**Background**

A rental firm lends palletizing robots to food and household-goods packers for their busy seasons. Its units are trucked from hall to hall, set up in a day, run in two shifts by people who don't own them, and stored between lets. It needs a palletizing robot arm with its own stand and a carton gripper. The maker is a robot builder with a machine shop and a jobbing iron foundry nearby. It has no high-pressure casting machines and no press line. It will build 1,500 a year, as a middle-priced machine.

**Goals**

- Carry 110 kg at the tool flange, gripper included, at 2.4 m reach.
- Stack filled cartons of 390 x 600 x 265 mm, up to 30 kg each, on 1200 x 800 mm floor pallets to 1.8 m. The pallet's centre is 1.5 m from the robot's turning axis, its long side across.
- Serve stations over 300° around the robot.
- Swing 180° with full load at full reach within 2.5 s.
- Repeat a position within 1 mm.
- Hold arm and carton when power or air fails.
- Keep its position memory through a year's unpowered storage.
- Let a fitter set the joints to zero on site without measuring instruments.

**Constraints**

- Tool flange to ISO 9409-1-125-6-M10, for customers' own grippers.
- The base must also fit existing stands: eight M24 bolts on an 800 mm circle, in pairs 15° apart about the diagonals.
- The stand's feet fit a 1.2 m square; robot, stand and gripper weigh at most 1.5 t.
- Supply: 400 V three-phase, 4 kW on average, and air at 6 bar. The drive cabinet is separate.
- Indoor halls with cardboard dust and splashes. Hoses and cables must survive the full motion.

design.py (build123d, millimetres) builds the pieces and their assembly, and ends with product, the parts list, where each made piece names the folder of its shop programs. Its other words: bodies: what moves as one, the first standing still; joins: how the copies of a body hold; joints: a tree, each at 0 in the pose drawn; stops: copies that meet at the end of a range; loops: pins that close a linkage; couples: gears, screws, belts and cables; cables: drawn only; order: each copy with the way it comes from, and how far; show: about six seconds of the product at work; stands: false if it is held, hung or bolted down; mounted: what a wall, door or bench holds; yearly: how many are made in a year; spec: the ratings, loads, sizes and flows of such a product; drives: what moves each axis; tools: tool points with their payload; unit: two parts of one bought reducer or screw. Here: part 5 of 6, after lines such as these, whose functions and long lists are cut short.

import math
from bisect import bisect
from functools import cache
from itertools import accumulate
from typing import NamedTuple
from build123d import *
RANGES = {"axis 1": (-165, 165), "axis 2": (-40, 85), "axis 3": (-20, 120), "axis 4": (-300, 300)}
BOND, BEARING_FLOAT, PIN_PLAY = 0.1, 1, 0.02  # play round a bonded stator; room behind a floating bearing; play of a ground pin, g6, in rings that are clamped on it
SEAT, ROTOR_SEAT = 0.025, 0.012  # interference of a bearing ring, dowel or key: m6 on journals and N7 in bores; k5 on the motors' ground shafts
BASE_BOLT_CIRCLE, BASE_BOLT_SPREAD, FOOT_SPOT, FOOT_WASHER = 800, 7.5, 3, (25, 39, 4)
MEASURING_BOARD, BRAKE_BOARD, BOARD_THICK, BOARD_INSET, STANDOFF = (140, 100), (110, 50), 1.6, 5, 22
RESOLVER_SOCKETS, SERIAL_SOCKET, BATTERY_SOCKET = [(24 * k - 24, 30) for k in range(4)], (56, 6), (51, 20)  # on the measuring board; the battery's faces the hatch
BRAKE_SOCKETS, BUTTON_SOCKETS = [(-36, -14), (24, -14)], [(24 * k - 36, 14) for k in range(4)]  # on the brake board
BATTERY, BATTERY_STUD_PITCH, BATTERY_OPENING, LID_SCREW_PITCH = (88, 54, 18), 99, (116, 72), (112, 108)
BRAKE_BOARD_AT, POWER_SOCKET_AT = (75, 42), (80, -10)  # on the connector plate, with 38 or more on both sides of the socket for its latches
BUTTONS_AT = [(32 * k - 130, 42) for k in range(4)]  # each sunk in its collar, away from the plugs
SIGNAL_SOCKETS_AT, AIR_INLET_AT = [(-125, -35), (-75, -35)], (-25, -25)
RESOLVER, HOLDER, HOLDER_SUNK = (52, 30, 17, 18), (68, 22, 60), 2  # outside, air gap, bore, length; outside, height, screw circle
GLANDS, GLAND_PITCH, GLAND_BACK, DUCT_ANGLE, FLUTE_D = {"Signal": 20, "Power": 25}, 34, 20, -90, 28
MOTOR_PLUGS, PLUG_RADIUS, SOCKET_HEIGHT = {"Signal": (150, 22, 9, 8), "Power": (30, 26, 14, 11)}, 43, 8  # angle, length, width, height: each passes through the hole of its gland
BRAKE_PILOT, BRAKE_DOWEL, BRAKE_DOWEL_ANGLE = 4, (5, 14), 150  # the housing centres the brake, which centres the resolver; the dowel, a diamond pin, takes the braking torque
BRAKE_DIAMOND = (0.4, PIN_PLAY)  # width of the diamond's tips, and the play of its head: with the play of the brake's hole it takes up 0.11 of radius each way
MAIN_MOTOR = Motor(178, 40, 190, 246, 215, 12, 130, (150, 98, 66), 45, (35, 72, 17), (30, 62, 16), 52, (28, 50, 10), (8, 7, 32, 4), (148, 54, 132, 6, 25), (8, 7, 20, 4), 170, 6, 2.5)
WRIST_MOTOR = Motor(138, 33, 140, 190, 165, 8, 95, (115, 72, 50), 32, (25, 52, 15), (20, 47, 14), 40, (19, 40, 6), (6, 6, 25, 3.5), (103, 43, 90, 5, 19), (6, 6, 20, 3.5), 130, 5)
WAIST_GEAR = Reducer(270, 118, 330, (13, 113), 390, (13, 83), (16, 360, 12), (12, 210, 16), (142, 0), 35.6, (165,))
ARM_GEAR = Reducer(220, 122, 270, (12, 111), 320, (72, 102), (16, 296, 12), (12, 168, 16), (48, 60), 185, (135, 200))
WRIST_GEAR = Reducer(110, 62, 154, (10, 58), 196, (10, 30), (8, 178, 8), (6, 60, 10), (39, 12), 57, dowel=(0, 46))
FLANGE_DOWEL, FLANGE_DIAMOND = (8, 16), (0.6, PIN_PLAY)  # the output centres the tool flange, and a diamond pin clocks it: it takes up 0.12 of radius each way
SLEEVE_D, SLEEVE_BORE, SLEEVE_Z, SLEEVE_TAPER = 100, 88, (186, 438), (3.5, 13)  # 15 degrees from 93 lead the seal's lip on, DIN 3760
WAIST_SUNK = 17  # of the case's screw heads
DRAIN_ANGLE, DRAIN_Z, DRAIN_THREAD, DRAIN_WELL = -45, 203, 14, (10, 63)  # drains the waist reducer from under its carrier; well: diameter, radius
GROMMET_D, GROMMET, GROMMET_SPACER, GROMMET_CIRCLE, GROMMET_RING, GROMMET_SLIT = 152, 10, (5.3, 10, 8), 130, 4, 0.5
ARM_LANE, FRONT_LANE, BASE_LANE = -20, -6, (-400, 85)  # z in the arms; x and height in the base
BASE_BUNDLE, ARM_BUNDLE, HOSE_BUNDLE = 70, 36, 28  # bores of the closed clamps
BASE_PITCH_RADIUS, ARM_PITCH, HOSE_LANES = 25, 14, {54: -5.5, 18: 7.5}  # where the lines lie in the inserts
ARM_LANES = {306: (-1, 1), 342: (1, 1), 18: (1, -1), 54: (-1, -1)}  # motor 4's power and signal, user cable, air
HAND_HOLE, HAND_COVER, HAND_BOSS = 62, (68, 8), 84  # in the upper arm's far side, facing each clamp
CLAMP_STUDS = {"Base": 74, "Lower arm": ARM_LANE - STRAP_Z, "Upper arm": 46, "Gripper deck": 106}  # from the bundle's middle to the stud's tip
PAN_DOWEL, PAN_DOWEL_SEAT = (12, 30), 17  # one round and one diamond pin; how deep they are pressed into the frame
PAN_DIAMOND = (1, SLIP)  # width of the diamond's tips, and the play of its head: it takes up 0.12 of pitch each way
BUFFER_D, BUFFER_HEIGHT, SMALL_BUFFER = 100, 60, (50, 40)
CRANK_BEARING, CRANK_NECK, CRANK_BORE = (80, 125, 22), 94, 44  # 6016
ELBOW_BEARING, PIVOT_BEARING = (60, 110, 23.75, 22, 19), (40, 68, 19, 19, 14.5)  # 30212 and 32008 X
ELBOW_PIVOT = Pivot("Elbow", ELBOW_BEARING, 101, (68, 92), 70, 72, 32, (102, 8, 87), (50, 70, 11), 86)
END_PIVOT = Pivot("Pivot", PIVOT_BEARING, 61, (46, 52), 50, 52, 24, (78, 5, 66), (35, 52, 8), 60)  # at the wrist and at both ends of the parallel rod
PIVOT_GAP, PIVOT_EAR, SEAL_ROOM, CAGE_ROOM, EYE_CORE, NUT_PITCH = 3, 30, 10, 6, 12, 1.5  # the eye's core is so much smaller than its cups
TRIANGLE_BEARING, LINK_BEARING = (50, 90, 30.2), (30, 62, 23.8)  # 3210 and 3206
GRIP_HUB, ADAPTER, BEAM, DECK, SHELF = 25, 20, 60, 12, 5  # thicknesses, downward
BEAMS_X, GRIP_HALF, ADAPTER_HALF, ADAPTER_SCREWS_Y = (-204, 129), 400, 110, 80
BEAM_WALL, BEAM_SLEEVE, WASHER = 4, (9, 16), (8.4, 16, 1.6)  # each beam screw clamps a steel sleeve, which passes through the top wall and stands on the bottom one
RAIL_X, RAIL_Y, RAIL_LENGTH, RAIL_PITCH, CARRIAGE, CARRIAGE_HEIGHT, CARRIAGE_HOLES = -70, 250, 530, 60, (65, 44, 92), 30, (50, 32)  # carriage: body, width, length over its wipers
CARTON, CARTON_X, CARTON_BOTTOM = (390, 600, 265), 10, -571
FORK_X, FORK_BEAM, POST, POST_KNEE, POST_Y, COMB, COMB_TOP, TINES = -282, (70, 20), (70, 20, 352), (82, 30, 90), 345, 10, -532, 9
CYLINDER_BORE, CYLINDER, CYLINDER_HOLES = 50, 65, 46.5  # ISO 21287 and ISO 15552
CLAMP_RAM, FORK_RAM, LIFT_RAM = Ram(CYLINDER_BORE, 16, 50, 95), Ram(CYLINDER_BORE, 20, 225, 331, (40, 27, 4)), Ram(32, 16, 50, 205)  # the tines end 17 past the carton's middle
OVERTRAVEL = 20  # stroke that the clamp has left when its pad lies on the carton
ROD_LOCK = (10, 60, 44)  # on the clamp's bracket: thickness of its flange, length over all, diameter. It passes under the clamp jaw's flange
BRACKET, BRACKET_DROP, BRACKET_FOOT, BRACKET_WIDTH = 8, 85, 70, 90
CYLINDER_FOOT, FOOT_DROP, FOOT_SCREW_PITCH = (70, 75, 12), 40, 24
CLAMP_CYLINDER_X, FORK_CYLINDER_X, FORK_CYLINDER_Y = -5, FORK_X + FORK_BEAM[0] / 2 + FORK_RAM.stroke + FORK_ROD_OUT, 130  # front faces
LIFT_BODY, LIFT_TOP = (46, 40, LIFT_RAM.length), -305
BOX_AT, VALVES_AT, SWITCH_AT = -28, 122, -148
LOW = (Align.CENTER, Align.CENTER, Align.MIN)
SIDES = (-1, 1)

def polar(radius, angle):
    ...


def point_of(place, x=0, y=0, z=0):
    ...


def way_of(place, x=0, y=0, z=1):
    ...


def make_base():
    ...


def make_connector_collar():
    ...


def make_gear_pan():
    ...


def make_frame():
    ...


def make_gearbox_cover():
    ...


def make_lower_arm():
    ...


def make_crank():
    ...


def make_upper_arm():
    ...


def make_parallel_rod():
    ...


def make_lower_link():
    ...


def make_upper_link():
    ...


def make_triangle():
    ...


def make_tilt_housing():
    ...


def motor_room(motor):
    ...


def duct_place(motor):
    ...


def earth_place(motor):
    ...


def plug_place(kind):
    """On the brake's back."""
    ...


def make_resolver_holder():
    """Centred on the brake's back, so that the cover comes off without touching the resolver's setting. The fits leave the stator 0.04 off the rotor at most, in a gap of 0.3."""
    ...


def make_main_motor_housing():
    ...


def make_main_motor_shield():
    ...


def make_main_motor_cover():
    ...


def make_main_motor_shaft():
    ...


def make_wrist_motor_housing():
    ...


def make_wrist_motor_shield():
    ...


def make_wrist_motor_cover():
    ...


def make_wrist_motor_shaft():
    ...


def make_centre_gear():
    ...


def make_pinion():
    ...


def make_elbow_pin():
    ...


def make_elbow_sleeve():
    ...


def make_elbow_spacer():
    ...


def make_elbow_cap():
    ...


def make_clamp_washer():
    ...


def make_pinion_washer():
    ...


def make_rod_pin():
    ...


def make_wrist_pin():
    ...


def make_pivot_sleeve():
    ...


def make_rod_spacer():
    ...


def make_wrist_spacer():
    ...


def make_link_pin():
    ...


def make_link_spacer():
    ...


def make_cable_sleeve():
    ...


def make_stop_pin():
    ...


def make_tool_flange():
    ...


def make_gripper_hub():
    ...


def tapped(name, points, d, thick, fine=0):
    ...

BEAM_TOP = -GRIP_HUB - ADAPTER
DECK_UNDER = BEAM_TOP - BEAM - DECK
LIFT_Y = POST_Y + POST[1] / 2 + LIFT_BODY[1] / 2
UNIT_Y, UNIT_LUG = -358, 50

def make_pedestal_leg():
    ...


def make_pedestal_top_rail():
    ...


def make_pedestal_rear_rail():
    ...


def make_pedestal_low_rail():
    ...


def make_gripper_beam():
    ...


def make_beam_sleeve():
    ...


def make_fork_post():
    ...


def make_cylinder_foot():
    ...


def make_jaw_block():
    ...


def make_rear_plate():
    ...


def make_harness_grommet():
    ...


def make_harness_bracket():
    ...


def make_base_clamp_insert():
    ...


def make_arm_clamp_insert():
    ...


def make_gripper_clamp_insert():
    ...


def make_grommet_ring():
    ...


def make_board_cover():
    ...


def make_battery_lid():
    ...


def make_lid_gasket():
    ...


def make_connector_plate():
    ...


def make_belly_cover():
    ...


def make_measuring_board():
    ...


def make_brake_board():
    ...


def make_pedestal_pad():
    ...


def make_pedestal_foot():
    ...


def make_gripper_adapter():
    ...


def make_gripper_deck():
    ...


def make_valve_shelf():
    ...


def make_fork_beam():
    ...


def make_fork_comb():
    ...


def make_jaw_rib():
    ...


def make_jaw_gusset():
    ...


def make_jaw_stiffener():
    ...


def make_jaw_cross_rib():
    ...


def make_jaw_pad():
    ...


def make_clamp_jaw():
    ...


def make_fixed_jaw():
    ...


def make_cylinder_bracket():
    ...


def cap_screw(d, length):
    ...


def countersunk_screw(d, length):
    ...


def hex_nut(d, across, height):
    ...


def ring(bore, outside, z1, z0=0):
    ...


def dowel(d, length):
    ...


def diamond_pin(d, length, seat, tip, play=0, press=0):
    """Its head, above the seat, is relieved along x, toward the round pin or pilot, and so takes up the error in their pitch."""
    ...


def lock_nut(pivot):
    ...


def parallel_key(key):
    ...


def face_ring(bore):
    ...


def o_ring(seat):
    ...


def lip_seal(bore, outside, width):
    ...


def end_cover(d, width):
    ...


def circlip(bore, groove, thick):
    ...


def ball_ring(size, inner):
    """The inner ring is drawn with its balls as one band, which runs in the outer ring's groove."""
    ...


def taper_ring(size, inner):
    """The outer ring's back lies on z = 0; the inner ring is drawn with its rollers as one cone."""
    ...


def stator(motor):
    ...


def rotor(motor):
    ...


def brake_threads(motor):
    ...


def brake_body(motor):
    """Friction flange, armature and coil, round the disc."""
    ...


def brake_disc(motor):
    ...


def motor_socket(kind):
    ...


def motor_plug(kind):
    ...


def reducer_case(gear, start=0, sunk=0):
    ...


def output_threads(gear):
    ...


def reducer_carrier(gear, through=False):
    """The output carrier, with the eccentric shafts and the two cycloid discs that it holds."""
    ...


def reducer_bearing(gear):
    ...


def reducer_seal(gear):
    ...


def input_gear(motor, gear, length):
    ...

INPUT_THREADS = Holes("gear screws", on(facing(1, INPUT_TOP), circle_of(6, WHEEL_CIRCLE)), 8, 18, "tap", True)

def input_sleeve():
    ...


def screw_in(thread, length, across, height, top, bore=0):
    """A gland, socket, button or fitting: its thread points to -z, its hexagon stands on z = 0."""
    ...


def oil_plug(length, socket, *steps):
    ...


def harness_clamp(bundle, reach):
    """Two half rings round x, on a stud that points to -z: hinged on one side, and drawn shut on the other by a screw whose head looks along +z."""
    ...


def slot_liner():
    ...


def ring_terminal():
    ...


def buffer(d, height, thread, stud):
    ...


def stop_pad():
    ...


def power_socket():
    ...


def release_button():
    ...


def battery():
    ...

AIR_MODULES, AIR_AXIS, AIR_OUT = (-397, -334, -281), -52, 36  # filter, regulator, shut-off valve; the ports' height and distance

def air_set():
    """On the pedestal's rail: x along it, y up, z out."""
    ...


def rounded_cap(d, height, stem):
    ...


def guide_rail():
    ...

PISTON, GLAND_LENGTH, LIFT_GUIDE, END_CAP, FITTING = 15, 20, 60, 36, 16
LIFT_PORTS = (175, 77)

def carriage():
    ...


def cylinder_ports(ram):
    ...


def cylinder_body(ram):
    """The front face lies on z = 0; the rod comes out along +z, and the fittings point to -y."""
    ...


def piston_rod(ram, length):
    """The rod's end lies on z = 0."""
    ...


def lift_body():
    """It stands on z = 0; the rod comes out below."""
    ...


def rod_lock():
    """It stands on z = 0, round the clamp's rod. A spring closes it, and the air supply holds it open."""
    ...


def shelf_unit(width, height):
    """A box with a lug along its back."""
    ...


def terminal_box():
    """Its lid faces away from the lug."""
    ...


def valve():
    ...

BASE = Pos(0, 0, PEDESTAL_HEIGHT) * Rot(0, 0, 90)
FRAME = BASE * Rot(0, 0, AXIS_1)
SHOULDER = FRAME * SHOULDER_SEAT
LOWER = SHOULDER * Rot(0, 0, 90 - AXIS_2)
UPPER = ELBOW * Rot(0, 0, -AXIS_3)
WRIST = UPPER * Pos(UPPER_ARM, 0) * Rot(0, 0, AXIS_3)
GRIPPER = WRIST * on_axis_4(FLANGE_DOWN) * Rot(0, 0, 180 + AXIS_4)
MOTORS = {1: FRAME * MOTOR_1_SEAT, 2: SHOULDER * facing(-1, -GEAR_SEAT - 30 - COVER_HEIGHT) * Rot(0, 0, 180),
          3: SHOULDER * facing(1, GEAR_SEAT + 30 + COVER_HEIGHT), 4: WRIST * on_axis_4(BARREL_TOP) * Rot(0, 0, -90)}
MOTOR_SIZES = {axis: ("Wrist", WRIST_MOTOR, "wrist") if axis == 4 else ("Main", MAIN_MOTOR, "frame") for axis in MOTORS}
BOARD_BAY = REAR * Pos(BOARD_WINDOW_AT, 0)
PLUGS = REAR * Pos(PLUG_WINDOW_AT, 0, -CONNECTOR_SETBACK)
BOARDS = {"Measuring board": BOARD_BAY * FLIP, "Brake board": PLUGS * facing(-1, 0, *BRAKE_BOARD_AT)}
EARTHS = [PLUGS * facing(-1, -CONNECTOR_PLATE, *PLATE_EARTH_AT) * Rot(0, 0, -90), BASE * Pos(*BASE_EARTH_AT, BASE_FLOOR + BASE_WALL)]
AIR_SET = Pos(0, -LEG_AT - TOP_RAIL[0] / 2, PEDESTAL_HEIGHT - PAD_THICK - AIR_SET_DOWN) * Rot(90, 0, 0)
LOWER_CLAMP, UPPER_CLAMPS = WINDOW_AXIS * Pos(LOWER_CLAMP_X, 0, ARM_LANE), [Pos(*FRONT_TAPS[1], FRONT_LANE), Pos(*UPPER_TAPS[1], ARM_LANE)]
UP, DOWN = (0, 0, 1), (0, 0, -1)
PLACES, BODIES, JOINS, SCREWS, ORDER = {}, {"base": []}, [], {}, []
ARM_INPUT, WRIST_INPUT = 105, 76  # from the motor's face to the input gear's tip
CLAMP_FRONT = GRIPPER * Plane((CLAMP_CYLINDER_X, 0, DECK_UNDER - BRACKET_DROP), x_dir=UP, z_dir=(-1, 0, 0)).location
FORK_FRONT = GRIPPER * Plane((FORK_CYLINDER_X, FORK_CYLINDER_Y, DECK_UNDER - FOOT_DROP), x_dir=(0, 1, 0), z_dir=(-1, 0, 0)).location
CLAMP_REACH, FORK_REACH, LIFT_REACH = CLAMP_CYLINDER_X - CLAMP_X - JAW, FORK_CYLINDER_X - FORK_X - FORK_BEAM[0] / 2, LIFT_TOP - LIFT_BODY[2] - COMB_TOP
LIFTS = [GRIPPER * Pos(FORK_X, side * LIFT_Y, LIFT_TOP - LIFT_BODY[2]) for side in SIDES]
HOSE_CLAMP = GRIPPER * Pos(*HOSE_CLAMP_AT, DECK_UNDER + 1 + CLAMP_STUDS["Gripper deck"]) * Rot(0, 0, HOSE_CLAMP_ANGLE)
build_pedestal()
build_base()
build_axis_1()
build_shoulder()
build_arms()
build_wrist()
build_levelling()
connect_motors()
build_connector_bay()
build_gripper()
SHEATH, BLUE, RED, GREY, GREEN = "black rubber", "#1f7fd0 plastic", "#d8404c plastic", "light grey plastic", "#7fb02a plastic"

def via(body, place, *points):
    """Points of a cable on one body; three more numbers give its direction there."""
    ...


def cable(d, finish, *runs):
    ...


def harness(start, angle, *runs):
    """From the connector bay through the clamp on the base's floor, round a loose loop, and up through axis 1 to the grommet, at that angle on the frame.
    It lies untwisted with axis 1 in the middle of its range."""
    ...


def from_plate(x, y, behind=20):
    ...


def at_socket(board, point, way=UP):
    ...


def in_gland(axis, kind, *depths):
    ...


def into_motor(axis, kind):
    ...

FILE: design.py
def wire_motor(axis):
    """Under the cover: each cable's cores to its plug; from the sockets, three phases and the thermistor down the duct, the earth core to its lug, a pair to the brake, three pairs to the resolver."""
    _, motor, body = MOTOR_SIZES[axis]
    stack, _, wall, brake, _ = motor.stations
    back, (x, y) = MOTORS[axis] * Pos(0, 0, brake), duct_place(motor)
    into_plug = lambda kind, side: via(body, back * plug_place(kind), (side * MOTOR_PLUGS[kind][1] / 2, 0, SOCKET_HEIGHT + MOTOR_PLUGS[kind][3] / 2, -side, 0, 0))
    from_socket = lambda kind, side, out=0: via(body, back * plug_place(kind), (side * MOTOR_PLUGS[kind][1] / 2, -out, SOCKET_HEIGHT - 2, side, 0, 0.5))
    down = lambda a, b, *levels: via(body, MOTORS[axis], *((x + a, y + b, z, *DOWN) for z in (brake - 2, *levels)))
    for kind, side, d, lead in (("Power", 1, 8, 5), ("Signal", -1, 5, 2)):
        cable(d, SHEATH, in_gland(axis, kind, 12), via(body, back, (side * 33, -26, 17)), into_plug(kind, -side))
        cable(lead, SHEATH, from_socket(kind, -side, -3), via(body, back, (side * 39, -14, 9), (side * 18, y + 9, 11)), down(2 * side - 1, -2, wall, stack + 8))
    cable(3, GREEN, from_socket("Power", -1, 5), via(body, back, (50, -14, 9), (24, y + 3, 10)), down(1, 3, wall + 4), via(body, MOTORS[axis] * earth_place(motor), (21.8, 0, 3.5, -1, 0, 0)))
    cable(2, RED, from_socket("Power", 1, 5), via(body, back, (*polar(PLUG_RADIUS + 2, 62), 9), (*polar(PLUG_RADIUS, 76), 0, *DOWN)))
    cable(2, GREY, from_socket("Signal", -1), via(body, back, (*polar(PLUG_RADIUS, 116), 18), (*polar(30, 114), HOLDER[1] + 8), (*polar(20, 114), HOLDER[1], *DOWN)))


def along_the_arms(line):
    """One of four lanes: under the shoulder, round the crank's spigot, and through the clamps inside the arms.
    It lies in waves across the lower arm, which give shoulder and elbow the length for the ends of their ranges."""
    a, b = ARM_LANES[line]
    z = ARM_LANE + 8 * b
    clamped = lambda body, place: via(body, place, *((12 * side, -a * ARM_PITCH / 2, b * ARM_PITCH / 2, 1, 0, 0) for side in SIDES))
    wrap = lambda radius, *angles: [(*polar(radius + 8 * a, angle), z) for angle in angles]
    waves = lambda *crests: [(x, y - 8 * a, across + 8 * b, 1, 0, 0) for x, y, across in crests]
    return [*via("frame", SHOULDER, (-180, -232 - 8 * a, 8 * b - 50), (-60, -232 - 8 * a, 8 * b - 78), (20, -175 - 8 * a, z), *wrap(108, 295)),
            *via("lower arm", LOWER, *wrap(92, -70), *waves((150, -58, ARM_LANE), (310, -60, 64))), *clamped("lower arm", LOWER * LOWER_CLAMP),
            *via("lower arm", LOWER, *waves((600, -46, 58), (735, -44, -62)), (820, -54 - 8 * a, z)),
            *via("upper arm", UPPER, *wrap(116, -45), (150 + 8 * a, 35, z)), *clamped("upper arm", UPPER * UPPER_CLAMPS[1]),
            *via("upper arm", UPPER, (540, 79 - 8 * a, 8 * b)), *clamped("upper arm", UPPER * UPPER_CLAMPS[0])]


POWER_PINS = [(POWER_SOCKET_AT[0] + 18 * k, POWER_SOCKET_AT[1] - 4) for k in (-1.5, -0.5, 0.5, 1.5)]
for lane, (kind, start) in enumerate((("Power", lambda k: from_plate(*POWER_PINS[k])), ("Signal", lambda k: at_socket("Measuring board", RESOLVER_SOCKETS[k])))):
    shift = 14 * (1 - lane)
    harness(start(0), 126 + 36 * lane, via("frame", FRAME, (-4 + shift, 80, 506), (16 + shift, 200, 532), (22, 268 + 2 * shift, 592)), into_motor(1, kind))
    for axis, side, angle, shift in ((2, 1, 198 - 108 * lane, 14 - shift), (3, -1, 270 - 36 * lane, shift)):
        sag = [(16 + 2 * shift, 110, 528 - 2 * shift), (40 + shift, 240, 506), (110 + shift, 330, 484), (205 + shift, 414, 492), (240 + 2 * shift, 474, 560)]
        harness(start(axis - 1), angle, via("frame", FRAME, *((x, side * y, z) for x, y, z in sag)), into_motor(axis, kind))
    # Motor 4's cables leave by the lined slot and lie in a bow beside the arm. They are 700 long from clamp to gland, of which the end of axis 3 takes about 620.
    shift, z = 22 * lane, SIDES[lane] * -GLAND_PITCH / 2
    harness(start(3), 306 + 36 * lane, along_the_arms(306 + 36 * lane),
            via("upper arm", UPPER, (880 - shift, 32 + 3 * lane, 47, 0.6, -0.1, 1), (904 - shift, 24, 126, 0.1, -0.2, 1), (910 - shift, -26, 168, 0.1, -1, 0), (920 - shift, -76, 116, 0.3, -0.1, -1)),
            via("wrist", WRIST, (10, -74, z, 1, 0.1, -0.1), (66, -36, z), (84, 12, z, 0.4, 1, 0)), into_motor(4, kind))
for axis in MOTORS:
    wire_motor(axis)

# in the connector bay: earth leads, the brakes' two supplies and their pairs, release buttons, serial line, battery
EARTH_PIN = (POWER_SOCKET_AT[0] - 36, POWER_SOCKET_AT[1] - 8)
cable(4, GREEN, from_plate(*EARTH_PIN), via("base", PLUGS, (22, -8, -42)), via("base", EARTHS[0], (21.8, 0, 3.5, -1, 0, 0)))
cable(4, GREEN, from_plate(*EARTH_PIN), via("base", BASE, (-515, -60, 36), (-520, 110, 30)), via("base", EARTHS[1], (21.8, 0, 3.5, -1, 0, 0)))
for socket in BRAKE_SOCKETS:
    x = POWER_SOCKET_AT[0] + socket[0]
    cable(7, SHEATH, from_plate(x, POWER_SOCKET_AT[1] + 12), via("base", PLUGS, (x, 28, -62)), at_socket("Brake board", socket, DOWN))
for k, ((x, y), (a, b)) in enumerate(zip(BUTTONS_AT, BUTTON_SOCKETS)):
    for side in SIDES:
        lane = 10 + 7 * k + 1.7 * side
        cable(3, RED, from_plate(x + 3 * side, y), via("base", PLUGS, (x + 35, lane, -74), (BRAKE_BOARD_AT[0] + a - 25, lane, -74)), at_socket("Brake board", (a + 2 * side, b), DOWN))
cable(6, GREY, from_plate(*SIGNAL_SOCKETS_AT[0], 14), via("base", BOARD_BAY, (100, -22, -108), (56, -6, -70)), at_socket("Measuring board", SERIAL_SOCKET, DOWN))
ROUND_BATTERY = [(-BATTERY[0] / 2, -8, -12, -0.6, 1, 0), (-52, 16, -12, 0, 1, 0), (-36, 32, -12, 1, 0, 0), (36, 32, -12, 1, 0, 0), (54, 16, -11, 0, -1, 0), (54, -4, -7, 0, -1, 0)]
for side, finish in zip(SIDES, (RED, SHEATH)):  # plus and minus, 190 long, so that the lid comes well away before it is unplugged
    cable(1.6, finish, via("base", BOARD_BAY * Pos(0, 0, 1.25 * side), *ROUND_BATTERY), via("base", BOARDS["Measuring board"] * Pos(0, 1.25 * side), (*BATTERY_SOCKET, STANDOFF, *UP)))

# To the gripper: the user cable and the air hose share a loop, 1.3 m from the clamp in the upper arm to the one on the deck.
# As axis 4 turns, they wind round the wrist's barrel and draw on the loop; 300 degrees take 1.1 m.
UNIT_Z = BEAM_TOP + SHELF
LOOP = [(945, -45, -112), (895, -150, -140), (735, -140, -140), (645, -35, -130), (700, 80, -120), (830, 60, -136), (925, -70, -170)]
anchored = lambda line: via("gripper", HOSE_CLAMP, (-70, HOSE_LANES[line] - 10, 60, 0, 0.2, -1), *((12 * side, HOSE_LANES[line], 0, 1, 0, 0) for side in SIDES))
harness(from_plate(*SIGNAL_SOCKETS_AT[1], 14), 18, along_the_arms(18), via("upper arm", UPPER, (868, 29, -50), *((x, y, z + 12) for x, y, z in LOOP)),
        anchored(18), via("gripper", GRIPPER, (292, -276, -8, 1, 0.5, 0), (314, -236, -4, 0, 1, 0), (270, -196, 4, -1, 0, 0), (30, -235, 24), (BOX_AT, UNIT_Y + 40, UNIT_Z + 45, 0, -1, 0)))
harness(from_plate(*AIR_INLET_AT), 54, along_the_arms(54), via("upper arm", UPPER, (885, 31, -50), *LOOP),
        anchored(54), via("gripper", GRIPPER, (249, -312, -13, 0, -1, -0.1), (227, -351, -23, -1, -0.6, -0.15), (VALVES_AT + 69, UNIT_Y, UNIT_Z + 11, -1, 0, 0)))

# on the gripper: two tubes to each cylinder; cables to the valves and the switches
over_the_edge = lambda x, side: [(x, side * (GRIP_HALF - 40), -70), (x, side * (GRIP_HALF + 8), DECK_UNDER, *DOWN)]  # from here a loop follows the fork
for k in range(2):
    valve_port = lambda n: (VALVES_AT + 42 * n + 16 * k - 8, UNIT_Y + 40, UNIT_Z + 14, 0, 1, 0)
    into = lambda front, ram: via("gripper", front, (0, -CYLINDER / 2 - FITTING, cylinder_ports(ram)[k], 0, 1, 0))
    cable(8, RED, via("gripper", GRIPPER, valve_port(1), (215 + 14 * k, -230, -36), (310 + 14 * k, -60, -80), *([(328, 80, -62)] if k else [(230, 120, -40), (92, 134, -32)])), into(FORK_FRONT, FORK_RAM))
    cable(8, RED, via("gripper", GRIPPER, valve_port(0), (60 + 14 * k, -225, -30), (13 + 50 * k, -140, -110)), into(CLAMP_FRONT, CLAMP_RAM))
    for side, place in zip(SIDES, LIFTS):
        cable(6, RED, via("gripper", GRIPPER, valve_port(-1), (20, -262 + 10 * k, -14 + 4 * side), (-220, -240 + 10 * k, -24 + 4 * side), *over_the_edge(-258 - 8 * k, side)),
              via("fork", GRIPPER, (-335 - 8 * k, side * (GRIP_HALF + 5), -180), (-378 - 8 * k, side * (LIFT_Y + 10), -270)), via("fork", place, (-LIFT_BODY[0] / 2 - 22, 0, LIFT_PORTS[k], 1, 0, 0)))
# from the supply, ahead of the check valve, to the clamp's rod lock: under the shelf, and down behind the fork's beam
cable(4, BLUE, via("gripper", GRIPPER, (VALVES_AT - 52, UNIT_Y - 40, UNIT_Z + 11, 0, -1, 0), (66, UNIT_Y - 64, UNIT_Z - 13, *DOWN), (60, UNIT_Y - 40, UNIT_Z - 37, 0, 1, 0), (20, -260, -80), (-4, -140, -112)),
      via("gripper", CLAMP_FRONT, (0, -CYLINDER / 2 - FITTING, BRACKET + ROD_LOCK[0] / 2, 0, 1, 0)))
box_gland = lambda x, z: (BOX_AT + x, UNIT_Y + 40, UNIT_Z + z, 0, 1, 0)
for n in (-1, 0, 1):
    cable(4, SHEATH, via("gripper", GRIPPER, box_gland(44 - 14 * n, 58), (VALVES_AT + 21 * n - 55, UNIT_Y + 75 + 10 * n, UNIT_Z + 66), (VALVES_AT + 42 * n, UNIT_Y - 5, UNIT_Z + 66, 0, -1, 0)))
cable(4, SHEATH, via("gripper", GRIPPER, box_gland(-62, 48), (SWITCH_AT + 29, UNIT_Y + 68, UNIT_Z + 48), (SWITCH_AT, UNIT_Y + 40, UNIT_Z + 48, 0, -1, 0)))
cable(4, RED, via("gripper", GRIPPER, (VALVES_AT - 64, UNIT_Y, UNIT_Z + 22, *UP), (VALVES_AT - 70, UNIT_Y, UNIT_Z + 76), (BOX_AT, UNIT_Y, UNIT_Z + 96), (SWITCH_AT + 22, UNIT_Y, UNIT_Z + 84), (SWITCH_AT, UNIT_Y, UNIT_Z + 58, *DOWN)))
cable(4, SHEATH, via("gripper", GRIPPER, box_gland(-16, 48), (-20, -190, -20), (37, -110, -150), (37, 2 - CYLINDER / 2, DECK_UNDER - BRACKET_DROP, 0, 1, 0)))
cable(4, SHEATH, via("gripper", GRIPPER, box_gland(-28, 60), (-100, -150, 0), (-105, 60, -15), (36, 165, -40), (72, FORK_CYLINDER_Y, DECK_UNDER - FOOT_DROP + CYLINDER / 2 - 2, *DOWN)))
for side in SIDES:
    cable(4, SHEATH, via("gripper", GRIPPER, box_gland(-44 - 6 * side, 60), (-170, -250, 34), (-250, -270 + 60 * side, -10), *over_the_edge(-248, side)),
          via("fork", GRIPPER, (-335, side * (GRIP_HALF + 16), -185), (-340, side * (GRIP_HALF + 4), -245), (FORK_X - 10, side * LIFT_Y, LIFT_TOP, *DOWN)))

# on site: the air supply, the hose from the air set to the inlet, and the cabinet's signal cable; its power and user cables are left off
cable(12, BLUE, via("base", AIR_SET, (-446, AIR_AXIS - 30, AIR_OUT, 0, -1, 0)), via("base", Pos(), (-418, -490, 680), (-312, -492, 430), (-190, -500, 130), (-20, -540, 6), (240, -560, 6)))
cable(12, BLUE, via("base", AIR_SET, (-224, AIR_AXIS - 30, AIR_OUT, 0, -1, 0)), via("base", Pos(), (-204, -495, 630), (-190, -520, 420), (-20, -600, 290), (170, -690, 480), (180, -740, 860), (105, -715, 1040)),
      via("base", PLUGS, (*AIR_INLET_AT, 16, *DOWN)))
cable(8, GREY, via("base", PLUGS, (*SIGNAL_SOCKETS_AT[0], 24, *UP)), via("base", Pos(), (-52, -682, 1015), (-106, -680, 780), (-219, -680, 475), (-270, -660, 140), (-130, -620, 4), (240, -600, 4)))


def placed(name, piece):
    return [place * piece for place in PLACES[name]]


if __name__ == "__main__":
    assembly = Compound(children=[
        *placed("Pedestal leg", make_pedestal_leg()),  # Pedestal leg
        *placed("Pedestal top rail", make_pedestal_top_rail()),  # Pedestal top rail
        *placed("Pedestal rear rail", make_pedestal_rear_rail()),  # Pedestal rear rail
        *placed("Pedestal low rail", make_pedestal_low_rail()),  # Pedestal low rail
        *placed("Pedestal foot", make_pedestal_foot()),  # Pedestal foot
        *placed("Pedestal pad", make_pedestal_pad()),  # Pedestal pad
        *placed("Base", make_base()),  # Base
        *placed("Gear pan", make_gear_pan()),  # Gear pan
        *placed("Frame", make_frame()),  # Frame
        *placed("Gearbox cover", make_gearbox_cover()),  # Gearbox cover
        *placed("Lower arm", make_lower_arm()),  # Lower arm
        *placed("Crank", make_crank()),  # Crank
        *placed("Upper arm", make_upper_arm()),  # Upper arm
        *placed("Parallel rod", make_parallel_rod()),  # Parallel rod
        *placed("Lower link", make_lower_link()),  # Lower link
        *placed("Upper link", make_upper_link()),  # Upper link
        *placed("Triangle", make_triangle()),  # Triangle
        *placed("Tilt housing", make_tilt_housing()),  # Tilt housing
        *placed("Main motor housing", make_main_motor_housing()),  # Main motor housing
        *placed("Main motor shield", make_main_motor_shield()),  # Main motor shield
        *placed("Main motor cover", make_main_motor_cover()),  # Main motor cover
        *placed("Main motor shaft", make_main_motor_shaft()),  # Main motor shaft
        *placed("Wrist motor housing", make_wrist_motor_housing()),  # Wrist motor housing
        *placed("Wrist motor shield", make_wrist_motor_shield()),  # Wrist motor shield
        *placed("Wrist motor cover", make_wrist_motor_cover()),  # Wrist motor cover
        *placed("Wrist motor shaft", make_wrist_motor_shaft()),  # Wrist motor shaft
        *placed("Resolver holder", make_resolver_holder()),  # Resolver holder
        *placed("Centre gear", make_centre_gear()),  # Centre gear
        *placed("Pinion", make_pinion()),  # Pinion
        *placed("Pinion washer", make_pinion_washer()),  # Pinion washer
        *placed("Cable sleeve", make_cable_sleeve()),  # Cable sleeve
        *placed("Stop pin", make_stop_pin()),  # Stop pin
        *placed("Elbow pin", make_elbow_pin()),  # Elbow pin
        *placed("Elbow sleeve", make_elbow_sleeve()),  # Elbow sleeve
        *placed("Elbow spacer", make_elbow_spacer()),  # Elbow spacer
        *placed("Clamp washer", make_clamp_washer()),  # Clamp washer
        *placed("Elbow cap", make_elbow_cap()),  # Elbow cap
        *placed("Rod pin", make_rod_pin()),  # Rod pin
        *placed("Wrist pin", make_wrist_pin()),  # Wrist pin
        *placed("Pivot sleeve", make_pivot_sleeve()),  # Pivot sleeve
        *placed("Rod spacer", make_rod_spacer()),  # Rod spacer
        *placed("Wrist spacer", make_wrist_spacer()),  # Wrist spacer
        *placed("Link pin", make_link_pin()),  # Link pin
        *placed("Link spacer", make_link_spacer()),  # Link spacer
        *placed("Tool flange", make_tool_flange()),  # Tool flange
        *placed("Rear plate", make_rear_plate()),  # Rear plate
        *placed("Connector collar", make_connector_collar()),  # Connector collar
        *placed("Harness grommet", make_harness_grommet()),  # Harness grommet
        *placed("Grommet ring", make_grommet_ring()),  # Grommet ring
        *placed("Board cover", make_board_cover()),  # Board cover
        *placed("Battery lid", make_battery_lid()),  # Battery lid
        *placed("Lid gasket", make_lid_gasket()),  # Lid gasket
        *placed("Connector plate", make_connector_plate()),  # Connector plate
        *placed("Belly cover", make_belly_cover()),  # Belly cover
        *placed("Measuring board", make_measuring_board()),  # Measuring board
        *placed("Brake board", make_brake_board()),  # Brake board
        *placed("Gripper hub", make_gripper_hub()),  # Gripper hub
        *placed("Gripper adapter", make_gripper_adapter()),  # Gripper adapter
        *placed("Gripper deck", make_gripper_deck()),  # Gripper deck
        *placed("Valve shelf", make_valve_shelf()),  # Valve shelf
        *placed("Fork beam", make_fork_beam()),  # Fork beam
        *placed("Fork post", make_fork_post()),  # Fork post
        *placed("Gripper beam", make_gripper_beam()),  # Gripper beam
        *placed("Clamp jaw", make_clamp_jaw()),  # Clamp jaw
        *placed("Fixed jaw", make_fixed_jaw()),  # Fixed jaw
        *placed("Jaw gusset", make_jaw_gusset()),  # Jaw gusset
        *placed("Jaw rib", make_jaw_rib()),  # Jaw rib
        *placed("Jaw pad", make_jaw_pad()),  # Jaw pad
        *placed("Cylinder bracket", make_cylinder_bracket()),  # Cylinder bracket
        *placed("Cylinder foot", make_cylinder_foot()),  # Cylinder foot
        *placed("Jaw block", make_jaw_block()),  # Jaw block
        *placed("Fork comb", make_fork_comb()),  # Fork comb
        *placed("Jaw stiffener", make_jaw_stiffener()),  # Jaw stiffener
        *placed("Jaw cross rib", make_jaw_cross_rib()),  # Jaw cross rib

        *placed("Beam sleeve", make_beam_sleeve()),  # Beam sleeve
        *placed("Harness bracket", make_harness_bracket()),  # Harness bracket
        *placed("Base clamp insert", make_base_clamp_insert()),  # Base clamp insert
        *placed("Arm clamp insert", make_arm_clamp_insert()),  # Arm clamp insert
        *placed("Gripper clamp insert", make_gripper_clamp_insert()),  # Gripper clamp insert
        *placed("Waist reducer case", reducer_case(WAIST_GEAR, sunk=WAIST_SUNK)),  # Waist reducer case
        *placed("Waist reducer carrier", reducer_carrier(WAIST_GEAR)),  # Waist reducer carrier
        *placed("Waist reducer main bearing", reducer_bearing(WAIST_GEAR)),  # Waist reducer main bearing
        *placed("Waist reducer lip seal", reducer_seal(WAIST_GEAR)),  # Waist reducer lip seal
        *placed("Waist reducer O-ring", o_ring(WAIST_GEAR.body)),  # Waist reducer O-ring
        *placed("Waist reducer face ring 165", face_ring(WAIST_GEAR.face_rings[0])),  # Waist reducer face ring 165
        *placed("Waist reducer input", input_sleeve()),  # Waist reducer input
        *placed("Arm reducer case", reducer_case(ARM_GEAR, 11.25)),  # Arm reducer case
        *placed("Arm reducer carrier", reducer_carrier(ARM_GEAR, True)),  # Arm reducer carrier
        *placed("Arm reducer main bearing", reducer_bearing(ARM_GEAR)),  # Arm reducer main bearing
        *placed("Arm reducer lip seal", reducer_seal(ARM_GEAR)),  # Arm reducer lip seal
        *placed("Arm reducer O-ring", o_ring(ARM_GEAR.body)),  # Arm reducer O-ring
        *placed("Arm reducer face ring 135", face_ring(ARM_GEAR.face_rings[0])),  # Arm reducer face ring 135
        *placed("Arm reducer face ring 200", face_ring(ARM_GEAR.face_rings[1])),  # Arm reducer face ring 200
        *placed("Arm reducer input", input_gear(MAIN_MOTOR, ARM_GEAR, ARM_INPUT)),  # Arm reducer input
        *placed("Wrist reducer case", reducer_case(WRIST_GEAR)),  # Wrist reducer case
        *placed("Wrist reducer carrier", reducer_carrier(WRIST_GEAR)),  # Wrist reducer carrier
        *placed("Wrist reducer main bearing", reducer_bearing(WRIST_GEAR)),  # Wrist reducer main bearing
        *placed("Wrist reducer lip seal", reducer_seal(WRIST_GEAR)),  # Wrist reducer lip seal
        *placed("Wrist reducer O-ring", o_ring(WRIST_GEAR.body)),  # Wrist reducer O-ring
        *placed("Wrist reducer input", input_gear(WRIST_MOTOR, WRIST_GEAR, WRIST_INPUT)),  # Wrist reducer input
        *placed("Main motor stator", stator(MAIN_MOTOR)),  # Main motor stator
        *placed("Main motor rotor", rotor(MAIN_MOTOR)),  # Main motor rotor
        *placed("Main motor brake", brake_body(MAIN_MOTOR)),  # Main motor brake
        *placed("Main motor brake disc", brake_disc(MAIN_MOTOR)),  # Main motor brake disc
        *placed("Main motor front bearing outer ring", ball_ring(MAIN_MOTOR.front, False)),  # Main motor front bearing outer ring
        *placed("Main motor front bearing inner ring", ball_ring(MAIN_MOTOR.front, True)),  # Main motor front bearing inner ring
        *placed("Main motor rear bearing outer ring", ball_ring(MAIN_MOTOR.rear, False)),  # Main motor rear bearing outer ring
        *placed("Main motor rear bearing inner ring", ball_ring(MAIN_MOTOR.rear, True)),  # Main motor rear bearing inner ring
        *placed("Main motor shaft seal", lip_seal(MAIN_MOTOR.front[0], MAIN_MOTOR.seal_d, 7)),  # Main motor shaft seal
        *placed("Main motor flange O-ring", o_ring(MAIN_MOTOR.pilot)),  # Main motor flange O-ring
        *placed("Main motor cover O-ring", o_ring(motor_room(MAIN_MOTOR))),  # Main motor cover O-ring
        *placed("Main motor wave spring", ring(MAIN_MOTOR.rear[1] - 9, MAIN_MOTOR.rear[1] - 0.5, BEARING_FLOAT)),  # Main motor wave spring
        *placed("Main motor output key", parallel_key(MAIN_MOTOR.key)),  # Main motor output key
        *placed("Main motor brake key", parallel_key(MAIN_MOTOR.brake_key)),  # Main motor brake key
        *placed("Wrist motor stator", stator(WRIST_MOTOR)),  # Wrist motor stator
        *placed("Wrist motor rotor", rotor(WRIST_MOTOR)),  # Wrist motor rotor
        *placed("Wrist motor brake", brake_body(WRIST_MOTOR)),  # Wrist motor brake
        *placed("Wrist motor brake disc", brake_disc(WRIST_MOTOR)),  # Wrist motor brake disc
        *placed("Wrist motor front bearing outer ring", ball_ring(WRIST_MOTOR.front, False)),  # Wrist motor front bearing outer ring
        *placed("Wrist motor front bearing inner ring", ball_ring(WRIST_MOTOR.front, True)),  # Wrist motor front bearing inner ring
        *placed("Wrist motor rear bearing outer ring", ball_ring(WRIST_MOTOR.rear, False)),  # Wrist motor rear bearing outer ring
        *placed("Wrist motor rear bearing inner ring", ball_ring(WRIST_MOTOR.rear, True)),  # Wrist motor rear bearing inner ring
        *placed("Wrist motor shaft seal", lip_seal(WRIST_MOTOR.front[0], WRIST_MOTOR.seal_d, 7)),  # Wrist motor shaft seal
        *placed("Wrist motor flange O-ring", o_ring(WRIST_MOTOR.pilot)),  # Wrist motor flange O-ring
        *placed("Wrist motor cover O-ring", o_ring(motor_room(WRIST_MOTOR))),  # Wrist motor cover O-ring
        *placed("Wrist motor wave spring", ring(WRIST_MOTOR.rear[1] - 9, WRIST_MOTOR.rear[1] - 0.5, BEARING_FLOAT)),  # Wrist motor wave spring
        *placed("Wrist motor output key", parallel_key(WRIST_MOTOR.key)),  # Wrist motor output key
        *placed("Wrist motor brake key", parallel_key(WRIST_MOTOR.brake_key)),  # Wrist motor brake key
        *placed("Resolver stator", ring(RESOLVER[1] + 0.6, RESOLVER[0], RESOLVER[3])),  # Resolver stator
        *placed("Resolver rotor", ring(RESOLVER[2], RESOLVER[1], RESOLVER[3] - 2)),  # Resolver rotor
        *placed("Crank bearing outer ring", ball_ring(CRANK_BEARING, False)),  # Crank bearing outer ring
        *placed("Crank bearing inner ring", ball_ring(CRANK_BEARING, True)),  # Crank bearing inner ring
        *placed("Elbow bearing outer ring", taper_ring(ELBOW_BEARING, False)),  # Elbow bearing outer ring
        *placed("Elbow bearing inner ring", taper_ring(ELBOW_BEARING, True)),  # Elbow bearing inner ring
        *placed("Pivot bearing outer ring", taper_ring(PIVOT_BEARING, False)),  # Pivot bearing outer ring
        *placed("Pivot bearing inner ring", taper_ring(PIVOT_BEARING, True)),  # Pivot bearing inner ring
        *placed("Triangle bearing outer ring", ball_ring(TRIANGLE_BEARING, False)),  # Triangle bearing outer ring
        *placed("Triangle bearing inner ring", ball_ring(TRIANGLE_BEARING, True)),  # Triangle bearing inner ring
        *placed("Link bearing outer ring", ball_ring(LINK_BEARING, False)),  # Link bearing outer ring
        *placed("Link bearing inner ring", ball_ring(LINK_BEARING, True)),  # Link bearing inner ring
        *placed("Elbow seal", lip_seal(ELBOW_PIVOT.track, ELBOW_BEARING[1], 8)),  # Elbow seal
        *placed("Pivot seal", lip_seal(END_PIVOT.track, PIVOT_BEARING[1], 8)),  # Pivot seal
        *placed("Sleeve seal", lip_seal(SLEEVE_D, SLEEVE_D + 20, 12)),  # Sleeve seal
        *placed("Triangle circlip", circlip(TRIANGLE_BEARING[1], 93.5, 3)),  # Triangle circlip
        *placed("Link circlip", circlip(LINK_BEARING[1], 65, 2)),  # Link circlip
        *placed("Triangle cover", end_cover(TRIANGLE_BEARING[1], 10)),  # Triangle cover
        *placed("Link cover", end_cover(LINK_BEARING[1], 7)),  # Link cover
        *placed("Hand hole cover", end_cover(*HAND_COVER)),  # Hand hole cover
        *placed("Slot liner", slot_liner()),  # Slot liner
        *placed("Elbow lock nut", lock_nut(ELBOW_PIVOT)),  # Elbow lock nut
        *placed("Pivot lock nut", lock_nut(END_PIVOT)),  # Pivot lock nut
        *placed("Locating pin", dowel(20, 50)),  # Locating pin
        *placed("Diamond pin", diamond_pin(20, 50, 24, 4)),  # Diamond pin
        *placed("Pan dowel", dowel(*PAN_DOWEL)),  # Pan dowel
        *placed("Pan diamond pin", diamond_pin(*PAN_DOWEL, PAN_DOWEL_SEAT, *PAN_DIAMOND, SEAT)),  # Pan diamond pin
        *placed("Tool dowel", dowel(10, 50)),  # Tool dowel
        *placed("Flange dowel", diamond_pin(*FLANGE_DOWEL, FLANGE_DOWEL[1] / 2, *FLANGE_DIAMOND)),  # Flange dowel
        *placed("Brake dowel", diamond_pin(*BRAKE_DOWEL, BRAKE_DOWEL[1] / 2, *BRAKE_DIAMOND)),  # Brake dowel
        *placed("Sleeve O-ring", o_ring(SLEEVE_D)),  # Sleeve O-ring
        *placed("Grease plug", oil_plug(8, 5, (10, 0))),  # Grease plug
        *placed("Drain plug", oil_plug(12, 12, (24, 0))),  # Drain plug
        *placed("Drain valve", screw_in(DRAIN_THREAD, 14, 17, 28, 15)),  # Drain valve
        *placed("Oil plug", oil_plug(14, 10, (20, 0), (25, 4))),  # Oil plug
        *placed("Buffer", buffer(BUFFER_D, BUFFER_HEIGHT, 16, 24)),  # Buffer
        *placed("Small buffer", buffer(*SMALL_BUFFER, 10, 16)),  # Small buffer
        *placed("Stop pad", stop_pad()),  # Stop pad
        *placed("Signal cable gland", screw_in(GLANDS["Signal"], 9, 24, 27, 23, 8)),  # Signal cable gland
        *placed("Power cable gland", screw_in(GLANDS["Power"], 8, 29, 27, 27, 15)),  # Power cable gland
        *placed("Motor signal socket", motor_socket("Signal")),  # Motor signal socket
        *placed("Motor signal plug", motor_plug("Signal")),  # Motor signal plug
        *placed("Motor power socket", motor_socket("Power")),  # Motor power socket
        *placed("Motor power plug", motor_plug("Power")),  # Motor power plug
        *placed("Power socket", power_socket()),  # Power socket
        *placed("Signal socket", screw_in(20, 14, 26, 24, 23)),  # Signal socket
        *placed("Air inlet", screw_in(20, 20, 24, 16, 21, 12)),  # Air inlet
        *placed("Brake release button", release_button()),  # Brake release button
        *placed("Battery", battery()),  # Battery
        *placed("Battery stud", ring(0, 3, 10)),  # Battery stud
        *placed("Battery nut", hex_nut(3, 5.5, 4)),  # Battery nut
        *placed("Lid screw", countersunk_screw(4, 10)),  # Lid screw
        *placed("Board standoff", ring(3, 4.2, STANDOFF)),  # Board standoff
        *placed("Foot washer", ring(*FOOT_WASHER)),  # Foot washer
        *placed("Washer M8", ring(*WASHER)),  # Washer M8
        *placed("Lock nut M8", hex_nut(8, 13, 9.2)),  # Lock nut M8
        *placed("Grommet spacer", ring(*GROMMET_SPACER)),  # Grommet spacer
        *placed("Earth terminal", ring_terminal()),  # Earth terminal
        *placed("Base harness clamp", harness_clamp(BASE_BUNDLE, CLAMP_STUDS["Base"])),  # Base harness clamp
        *placed("Lower arm harness clamp", harness_clamp(ARM_BUNDLE, CLAMP_STUDS["Lower arm"])),  # Lower arm harness clamp
        *placed("Upper arm harness clamp", harness_clamp(ARM_BUNDLE, CLAMP_STUDS["Upper arm"])),  # Upper arm harness clamp
        *placed("Gripper deck harness clamp", harness_clamp(HOSE_BUNDLE, CLAMP_STUDS["Gripper deck"])),  # Gripper deck harness clamp
        *placed("Air set", air_set()),  # Air set
        *placed("Air set bowl", rounded_cap(46, 92, 36)),  # Air set bowl
        *placed("Air set knob", rounded_cap(46, 36, 10)),  # Air set knob
        *placed("Guide rail", guide_rail()),  # Guide rail
        *placed("Guide carriage", carriage()),  # Guide carriage
        *placed("Clamp cylinder", cylinder_body(CLAMP_RAM)),  # Clamp cylinder
        *placed("Clamp piston rod", piston_rod(CLAMP_RAM, CLAMP_REACH + GLAND_LENGTH + CLAMP_RAM.stroke - OVERTRAVEL)),  # Clamp piston rod
        *placed("Clamp rod lock", rod_lock()),  # Clamp rod lock
        *placed("Fork cylinder", cylinder_body(FORK_RAM)),  # Fork cylinder
        *placed("Fork piston rod", piston_rod(FORK_RAM, FORK_REACH + GLAND_LENGTH)),  # Fork piston rod
        *placed("Lift cylinder", lift_body()),  # Lift cylinder
        *placed("Lift piston rod", piston_rod(LIFT_RAM, LIFT_REACH + LIFT_GUIDE + LIFT_RAM.stroke)),  # Lift piston rod
        *placed("Terminal box", terminal_box()),  # Terminal box
        *placed("Valve manifold", shelf_unit(138, 22)),  # Valve manifold
        *placed("Solenoid valve", valve()),  # Solenoid valve
        *placed("Pressure switch", shelf_unit(56, 58)),  # Pressure switch
        *placed("Carton", Box(*CARTON, align=LOW)),  # Carton
        *placed("Screw M3x8", cap_screw(3, 8)),  # Screw M3x8
        *placed("Screw M3x30", cap_screw(3, 30)),  # Screw M3x30
        *placed("Screw M4x10", cap_screw(4, 10)),  # Screw M4x10
        *placed("Bright screw M5x6", cap_screw(5, 6)),  # Bright screw M5x6
        *placed("Screw M5x10", cap_screw(5, 10)),  # Screw M5x10
        *placed("Bright screw M5x10", cap_screw(5, 10)),  # Bright screw M5x10
        *placed("Screw M5x20", cap_screw(5, 20)),  # Screw M5x20
        *placed("Screw M5x25", cap_screw(5, 25)),  # Screw M5x25
        *placed("Screw M5x35", cap_screw(5, 35)),  # Screw M5x35
        *placed("Screw M5x55", cap_screw(5, 55)),  # Screw M5x55
        *placed("Screw M6x10", cap_screw(6, 10)),  # Screw M6x10
        *placed("Bright screw M6x10", cap_screw(6, 10)),  # Bright screw M6x10
        *placed("Screw M6x12", cap_screw(6, 12)),  # Screw M6x12
        *placed("Screw M6x16", cap_screw(6, 16)),  # Screw M6x16
        *placed("Bright screw M6x16", cap_screw(6, 16)),  # Bright screw M6x16
        *placed("Screw M6x20", cap_screw(6, 20)),  # Screw M6x20
        *placed("Screw M6x25", cap_screw(6, 25)),  # Screw M6x25
        *placed("Screw M6x45", cap_screw(6, 45)),  # Screw M6x45
        *placed("Screw M6x55", cap_screw(6, 55)),  # Screw M6x55
        *placed("Screw M6x70", cap_screw(6, 70)),  # Screw M6x70
        *placed("Painted screw M8x10", cap_screw(8, 10)),  # Painted screw M8x10
        *placed("Bright screw M8x10", cap_screw(8, 10)),  # Bright screw M8x10
        *placed("Screw M8x20", cap_screw(8, 20)),  # Screw M8x20
        *placed("Screw M8x25", cap_screw(8, 25)),  # Screw M8x25
        *placed("Bright screw M8x25", cap_screw(8, 25)),  # Bright screw M8x25
        *placed("Screw M8x30", cap_screw(8, 30)),  # Screw M8x30
        *placed("Screw M8x35", cap_screw(8, 35)),  # Screw M8x35
        *placed("Screw M8x40", cap_screw(8, 40)),  # Screw M8x40
        *placed("Screw M8x90", cap_screw(8, 90)),  # Screw M8x90
        *placed("Screw M8x100", cap_screw(8, 100)),  # Screw M8x100
        *placed("Screw M8x110", cap_screw(8, 110)),  # Screw M8x110
        *placed("Screw M10x20", cap_screw(10, 20)),  # Screw M10x20
        *placed("Screw M10x25", cap_screw(10, 25)),  # Screw M10x25
        *placed("Screw M10x40", cap_screw(10, 40)),  # Screw M10x40
        *placed("Screw M10x60", cap_screw(10, 60)),  # Screw M10x60
        *placed("Screw M10x65", cap_screw(10, 65)),  # Screw M10x65
        *placed("Screw M10x90", cap_screw(10, 90)),  # Screw M10x90
        *placed("Screw M12x30", cap_screw(12, 30)),  # Screw M12x30
        *placed("Painted screw M12x35", cap_screw(12, 35)),  # Painted screw M12x35
        *placed("Painted screw M12x40", cap_screw(12, 40)),  # Painted screw M12x40
        *placed("Screw M12x50", cap_screw(12, 50)),  # Screw M12x50
        *placed("Screw M12x55", cap_screw(12, 55)),  # Screw M12x55
        *placed("Screw M12x70", cap_screw(12, 70)),  # Screw M12x70
        *placed("Painted screw M12x70", cap_screw(12, 70)),  # Painted screw M12x70
        *placed("Painted screw M12x90", cap_screw(12, 90)),  # Painted screw M12x90
        *placed("Painted screw M16x20", cap_screw(16, 20)),  # Painted screw M16x20
        *placed("Screw M16x30", cap_screw(16, 30)),  # Screw M16x30
        *placed("Screw M16x60", cap_screw(16, 60)),  # Screw M16x60
        *placed("Screw M16x130", cap_screw(16, 130)),  # Screw M16x130
        *placed("Foot bolt M24x60", cap_screw(24, 60)),  # Foot bolt M24x60
    ])


def made(folder, material, finish):
    return {"folder": folder, "material": material, "finish": finish}


def bought(name, grams, material="alloy steel 42CrMo4", finish="steel", **more):
    return {"bought": name, "grams": grams, "material": material, "finish": finish, **more}


def male(d, pitch, length, start=0):
    return [{"male": True, "d": d, "pitch": pitch, "from": [0, 0, -start], "to": [0, 0, -length]}]


def nut_thread(pivot):
    thread, _, height = pivot.nut
    return tapped("nut", [(0, 0)], thread, height, NUT_PITCH).threads()


def hinge(name, fixed, moving, place, sense=1, **more):
    return {"name": name, "type": "hinge", "on": fixed, "moves": moving, "at": point_of(place), "axis": way_of(place, 0, 0, sense), **more}


def slide(name, fixed, moving, place, way, **more):
    return {"name": name, "type": "slide", "on": fixed, "moves": moving, "at": point_of(place), "axis": way_of(GRIPPER, *way), "range": [0, STROKES[name]], **more}


def loop(first, second, place):
    return {"between": [first, second], "at": point_of(place), "axis": way_of(place)}


def travel(axis, drawn):
    return [limit - drawn for limit in RANGES[axis]]


STROKES = {"clamp": CLAMP_RAM.stroke - OVERTRAVEL, "fork": FORK_RAM.stroke, "comb": LIFT_RAM.stroke}  # the carton stops the clamp; empty, it closes by OVERTRAVEL more
COMB_BEARS = COMB_TOP - CARTON_BOTTOM  # on its way back up the comb stops against the carton, and carries it
WHITE, BLACK = "#e6e7e2 paint", "#16171a paint"
WAIST_REDUCER = "hollow two-stage cycloidal reducer 35.6:1, 3136 N m"
ARM_REDUCER = "two-stage cycloidal reducer 185:1, 3724 N m, with input gear"
WRIST_REDUCER = "two-stage cycloidal reducer 57:1, 412 N m, with input gear"
MAIN_BRAKE = "spring-applied holding brake 46 N m, 24 V 1.7 A, bore 25, 148 g6 x 54, with dowel hole and a sensor recess true to 0.02"
WRIST_BRAKE = "spring-applied holding brake 8 N m, 24 V 1 A, bore 19, 103 g6 x 43, with dowel hole and a sensor recess true to 0.02"
SIGNAL_CONNECTOR = "keyed latching connector pair, 8 poles, 3 A 50 V"
POWER_CONNECTOR = "keyed latching connector pair, 5 poles and leading earth, 23 A 600 V, for 4 mm2"
GUIDE = f"profile rail and carriage 20, long, rail {RAIL_LENGTH}, 21.2 kN, 350 N m"
CLAMP_CYLINDER = f"compact air cylinder 50 x {CLAMP_RAM.stroke}, ISO 21287, rod extended to {CLAMP_REACH:.0f}, 1178 N at 6 bar, with fittings and two switches"
FORK_CYLINDER = "cushioned air cylinder 50 x 225, ISO 15552, tapped rod, 1178 N at 6 bar, with fittings and two switches"
LIFT_CYLINDER = "guided air cylinder 32 x 50, 482 N at 6 bar, with fittings and two switches"
SCREW_FINISH = {"Screw": "blackened steel", "Painted": WHITE, "Bright": "zinc steel"}
PIECES = {
    "Pedestal leg": made("pedestal_leg", "mild steel S235", BLACK),
    "Pedestal top rail": made("pedestal_top_rail", "mild steel S235", BLACK),
    "Pedestal rear rail": made("pedestal_rear_rail", "mild steel S235", BLACK),
    "Pedestal low rail": made("pedestal_low_rail", "mild steel S235", BLACK),
    "Pedestal foot": made("pedestal_foot", "mild steel S235", BLACK),
    "Pedestal pad": made("pedestal_pad", "mild steel S235", BLACK),
    "Base": made("base", "ductile iron", WHITE),
    "Gear pan": made("gear_pan", "ductile iron", WHITE),
    "Frame": made("frame", "ductile iron", WHITE),
    "Gearbox cover": made("gearbox_cover", "ductile iron", WHITE),
    "Lower arm": made("lower_arm", "ductile iron", WHITE),
    "Crank": made("crank", "ductile iron", WHITE),
    "Upper arm": made("upper_arm", "ductile iron", WHITE),
    "Parallel rod": made("parallel_rod", "ductile iron", WHITE),
    "Lower link": made("lower_link", "aluminium A356", WHITE),
    "Upper link": made("upper_link", "aluminium A356", WHITE),
    "Triangle": made("triangle", "aluminium A356", WHITE),
    "Tilt housing": made("tilt_housing", "ductile iron", WHITE),
    "Main motor housing": made("main_motor_housing", "aluminium A356", WHITE),
    "Main motor shield": made("main_motor_shield", "aluminium A356", WHITE),
    "Main motor cover": made("main_motor_cover", "aluminium A356", WHITE),
    "Main motor shaft": made("main_motor_shaft", "alloy steel 42CrMo4", "steel"),
    "Wrist motor housing": made("wrist_motor_housing", "aluminium A356", WHITE),
    "Wrist motor shield": made("wrist_motor_shield", "aluminium A356", WHITE),
    "Wrist motor cover": made("wrist_motor_cover", "aluminium A356", WHITE),
    "Wrist motor shaft": made("wrist_motor_shaft", "alloy steel 42CrMo4", "steel"),
    "Resolver holder": made("resolver_holder", "aluminium 6061-T6", "aluminium"),
    "Centre gear": made("centre_gear", "case-hardening steel 16MnCr5", "steel"),
    "Pinion": made("pinion", "case-hardening steel 16MnCr5", "steel"),
    "Pinion washer": made("pinion_washer", "steel C45", "blackened steel"),
    "Cable sleeve": made("cable_sleeve", "structural steel S355", "blackened steel"),
    "Stop pin": made("stop_pin", "alloy steel 42CrMo4", WHITE),
    "Elbow pin": made("elbow_pin", "alloy steel 42CrMo4", "blackened steel"),
    "Elbow sleeve": made("elbow_sleeve", "alloy steel 42CrMo4", "blackened steel"),
    "Elbow spacer": made("elbow_spacer", "steel C45", "steel"),
    "Clamp washer": made("clamp_washer", "steel C45", "blackened steel"),
    "Elbow cap": made("elbow_cap", "acetal (POM)", "white plastic"),
    "Rod pin": made("rod_pin", "alloy steel 42CrMo4", WHITE) | {"inside": "blackened steel"},
    "Wrist pin": made("wrist_pin", "alloy steel 42CrMo4", WHITE),
    "Pivot sleeve": made("pivot_sleeve", "alloy steel 42CrMo4", "blackened steel"),
    "Rod spacer": made("rod_spacer", "steel C45", "steel"),
    "Wrist spacer": made("wrist_spacer", "steel C45", "steel"),
    "Link pin": made("link_pin", "alloy steel 42CrMo4", "blackened steel"),
    "Link spacer": made("link_spacer", "steel C45", "blackened steel"),
    "Tool flange": made("tool_flange", "alloy steel 42CrMo4", "blackened steel"),
    "Rear plate": made("rear_plate", "mild steel S235", WHITE),
    "Connector collar": made("connector_collar", "aluminium A356", BLACK),
    "Harness grommet": made("harness_grommet", "rubber NBR", "black rubber"),
    "Grommet ring": made("grommet_ring", "mild steel S235", "zinc steel"),
    "Board cover": made("board_cover", "mild steel S235", "#cfd2d4 paint"),
    "Battery lid": made("battery_lid", "mild steel S235", "#cfd2d4 paint"),
    "Lid gasket": made("lid_gasket", "rubber NBR", "black rubber"),
    "Connector plate": made("connector_plate", "mild steel S235", BLACK),
    "Belly cover": made("belly_cover", "mild steel S235", "zinc steel"),
    "Measuring board": made("measuring_board", "FR4", "green plastic"),
    "Brake board": made("brake_board", "FR4", "green plastic"),
    "Gripper hub": made("gripper_hub", "aluminium 6061-T6", "aluminium"),
    "Gripper adapter": made("gripper_adapter", "aluminium 6061-T6", "aluminium"),
    "Gripper deck": made("gripper_deck", "aluminium 6061-T6", "aluminium"),
    "Valve shelf": made("valve_shelf", "aluminium 6061-T6", "aluminium"),
    "Fork beam": made("fork_beam", "aluminium 6061-T6", "aluminium"),
    "Fork post": made("fork_post", "aluminium 6061-T6", "aluminium"),
    "Gripper beam": made("gripper_beam", "aluminium 6063-T6", "aluminium"),
    "Clamp jaw": made("clamp_jaw", "aluminium 5052-H32", "aluminium"),
    "Fixed jaw": made("fixed_jaw", "aluminium 5052-H32", "aluminium"),
    "Jaw gusset": made("jaw_gusset", "aluminium 5052-H32", "aluminium"),
    "Jaw rib": made("jaw_rib", "aluminium 5052-H32", "aluminium"),
    "Jaw pad": made("jaw_pad", "rubber NR", "black rubber"),
    "Cylinder bracket": made("cylinder_bracket", "mild steel S235", BLACK),
    "Cylinder foot": made("cylinder_foot", "aluminium 6061-T6", BLACK),
    "Jaw block": made("jaw_block", "aluminium 6061-T6", "aluminium"),
    "Fork comb": made("fork_comb", "stainless steel 304", "stainless steel"),
    "Jaw stiffener": made("jaw_stiffener", "aluminium 5052-H32", "aluminium"),
    "Jaw cross rib": made("jaw_cross_rib", "aluminium 5052-H32", "aluminium"),
    "Beam sleeve": made("beam_sleeve", "mild steel S235", "zinc steel"),
    "Harness bracket": made("harness_bracket", "mild steel S235", "zinc steel"),
    "Base clamp insert": made("base_clamp_insert", "rubber NBR", "black rubber"),
    "Arm clamp insert": made("arm_clamp_insert", "rubber NBR", "black rubber"),
    "Gripper clamp insert": made("gripper_clamp_insert", "rubber NBR", "black rubber"),
    "Waist reducer case": bought(WAIST_REDUCER, 28000, finish=WHITE),
    "Waist reducer carrier": bought(WAIST_REDUCER, 36000, threads=output_threads(WAIST_GEAR).threads()),
    "Waist reducer main bearing": bought(WAIST_REDUCER, 3000),
    "Waist reducer lip seal": bought(WAIST_REDUCER, 200, "rubber NBR", "black rubber"),
    "Waist reducer O-ring": bought(WAIST_REDUCER, 5, "rubber NBR", "black rubber"),
    "Waist reducer face ring 165": bought(WAIST_REDUCER, 3, "rubber NBR", "black rubber"),
    "Waist reducer input": bought(WAIST_REDUCER, 7500, threads=INPUT_THREADS.threads()),
    "Arm reducer case": bought(ARM_REDUCER, 13000, finish=WHITE),
    "Arm reducer carrier": bought(ARM_REDUCER, 27000),
    "Arm reducer main bearing": bought(ARM_REDUCER, 1500),
    "Arm reducer lip seal": bought(ARM_REDUCER, 120, "rubber NBR", "black rubber"),
    "Arm reducer O-ring": bought(ARM_REDUCER, 5, "rubber NBR", "black rubber"),
    "Arm reducer face ring 135": bought(ARM_REDUCER, 3, "rubber NBR", "black rubber"),
    "Arm reducer face ring 200": bought(ARM_REDUCER, 3, "rubber NBR", "black rubber"),
    "Arm reducer input": bought(ARM_REDUCER, 800),
    "Wrist reducer case": bought(WRIST_REDUCER, 4300, finish=WHITE),
    "Wrist reducer carrier": bought(WRIST_REDUCER, 4100, threads=output_threads(WRIST_GEAR).threads()),
    "Wrist reducer main bearing": bought(WRIST_REDUCER, 200),
    "Wrist reducer lip seal": bought(WRIST_REDUCER, 20, "rubber NBR", "black rubber"),
    "Wrist reducer O-ring": bought(WRIST_REDUCER, 5, "rubber NBR", "black rubber"),
    "Wrist reducer input": bought(WRIST_REDUCER, 380),
    "Main motor stator": bought("frameless servo motor 150 x 66, 24 N m, 4.5 kW, 400 V 16 A, with thermistor", 5800, finish="copper"),
    "Main motor rotor": bought("frameless servo motor 150 x 66, 24 N m, 4.5 kW, 400 V 16 A, with thermistor", 2900),
    "Main motor brake": bought(MAIN_BRAKE, 3800, threads=brake_threads(MAIN_MOTOR).threads()),
    "Main motor brake disc": bought(MAIN_BRAKE, 415),
    "Main motor front bearing outer ring": bought("ball bearing 6207-2RS, 35 x 72 x 17", 145, "bearing steel 100Cr6"),
    "Main motor front bearing inner ring": bought("ball bearing 6207-2RS, 35 x 72 x 17", 145, "bearing steel 100Cr6"),
    "Main motor rear bearing outer ring": bought("ball bearing 6206-2RS, 30 x 62 x 16", 100, "bearing steel 100Cr6"),
    "Main motor rear bearing inner ring": bought("ball bearing 6206-2RS, 30 x 62 x 16", 100, "bearing steel 100Cr6"),
    "Main motor shaft seal": bought("rotary shaft seal 35 x 52 x 7, NBR", 10, "rubber NBR", "black rubber"),
    "Main motor flange O-ring": {"bought": "ORING 126x2.5"},
    "Main motor cover O-ring": {"bought": "ORING 152x2.5"},
    "Main motor wave spring": bought("wave spring washer for a ball bearing of 62, strip 0.5, 3 high when free", 3, "spring steel"),
    "Main motor output key": bought("parallel key DIN6885 A 8 x 7 x 32", 13, "steel C45"),
    "Main motor brake key": bought("parallel key DIN6885 A 8 x 7 x 20", 8, "steel C45"),
    "Wrist motor stator": bought("frameless servo motor 115 x 50, 8.2 N m, 1.5 kW, 400 V 6 A, with thermistor", 2700, finish="copper"),
    "Wrist motor rotor": bought("frameless servo motor 115 x 50, 8.2 N m, 1.5 kW, 400 V 6 A, with thermistor", 1200),
    "Wrist motor brake": bought(WRIST_BRAKE, 1500, threads=brake_threads(WRIST_MOTOR).threads()),
    "Wrist motor brake disc": bought(WRIST_BRAKE, 180),
    "Wrist motor front bearing outer ring": bought("ball bearing 6205-2RS, 25 x 52 x 15", 65, "bearing steel 100Cr6"),
    "Wrist motor front bearing inner ring": bought("ball bearing 6205-2RS, 25 x 52 x 15", 65, "bearing steel 100Cr6"),
    "Wrist motor rear bearing outer ring": bought("ball bearing 6204-2RS, 20 x 47 x 14", 52, "bearing steel 100Cr6"),
    "Wrist motor rear bearing inner ring": bought("ball bearing 6204-2RS, 20 x 47 x 14", 52, "bearing steel 100Cr6"),
    "Wrist motor shaft seal": bought("rotary shaft seal 25 x 40 x 7, NBR", 10, "rubber NBR", "black rubber"),
    "Wrist motor flange O-ring": {"bought": "ORING 91x2.5"},
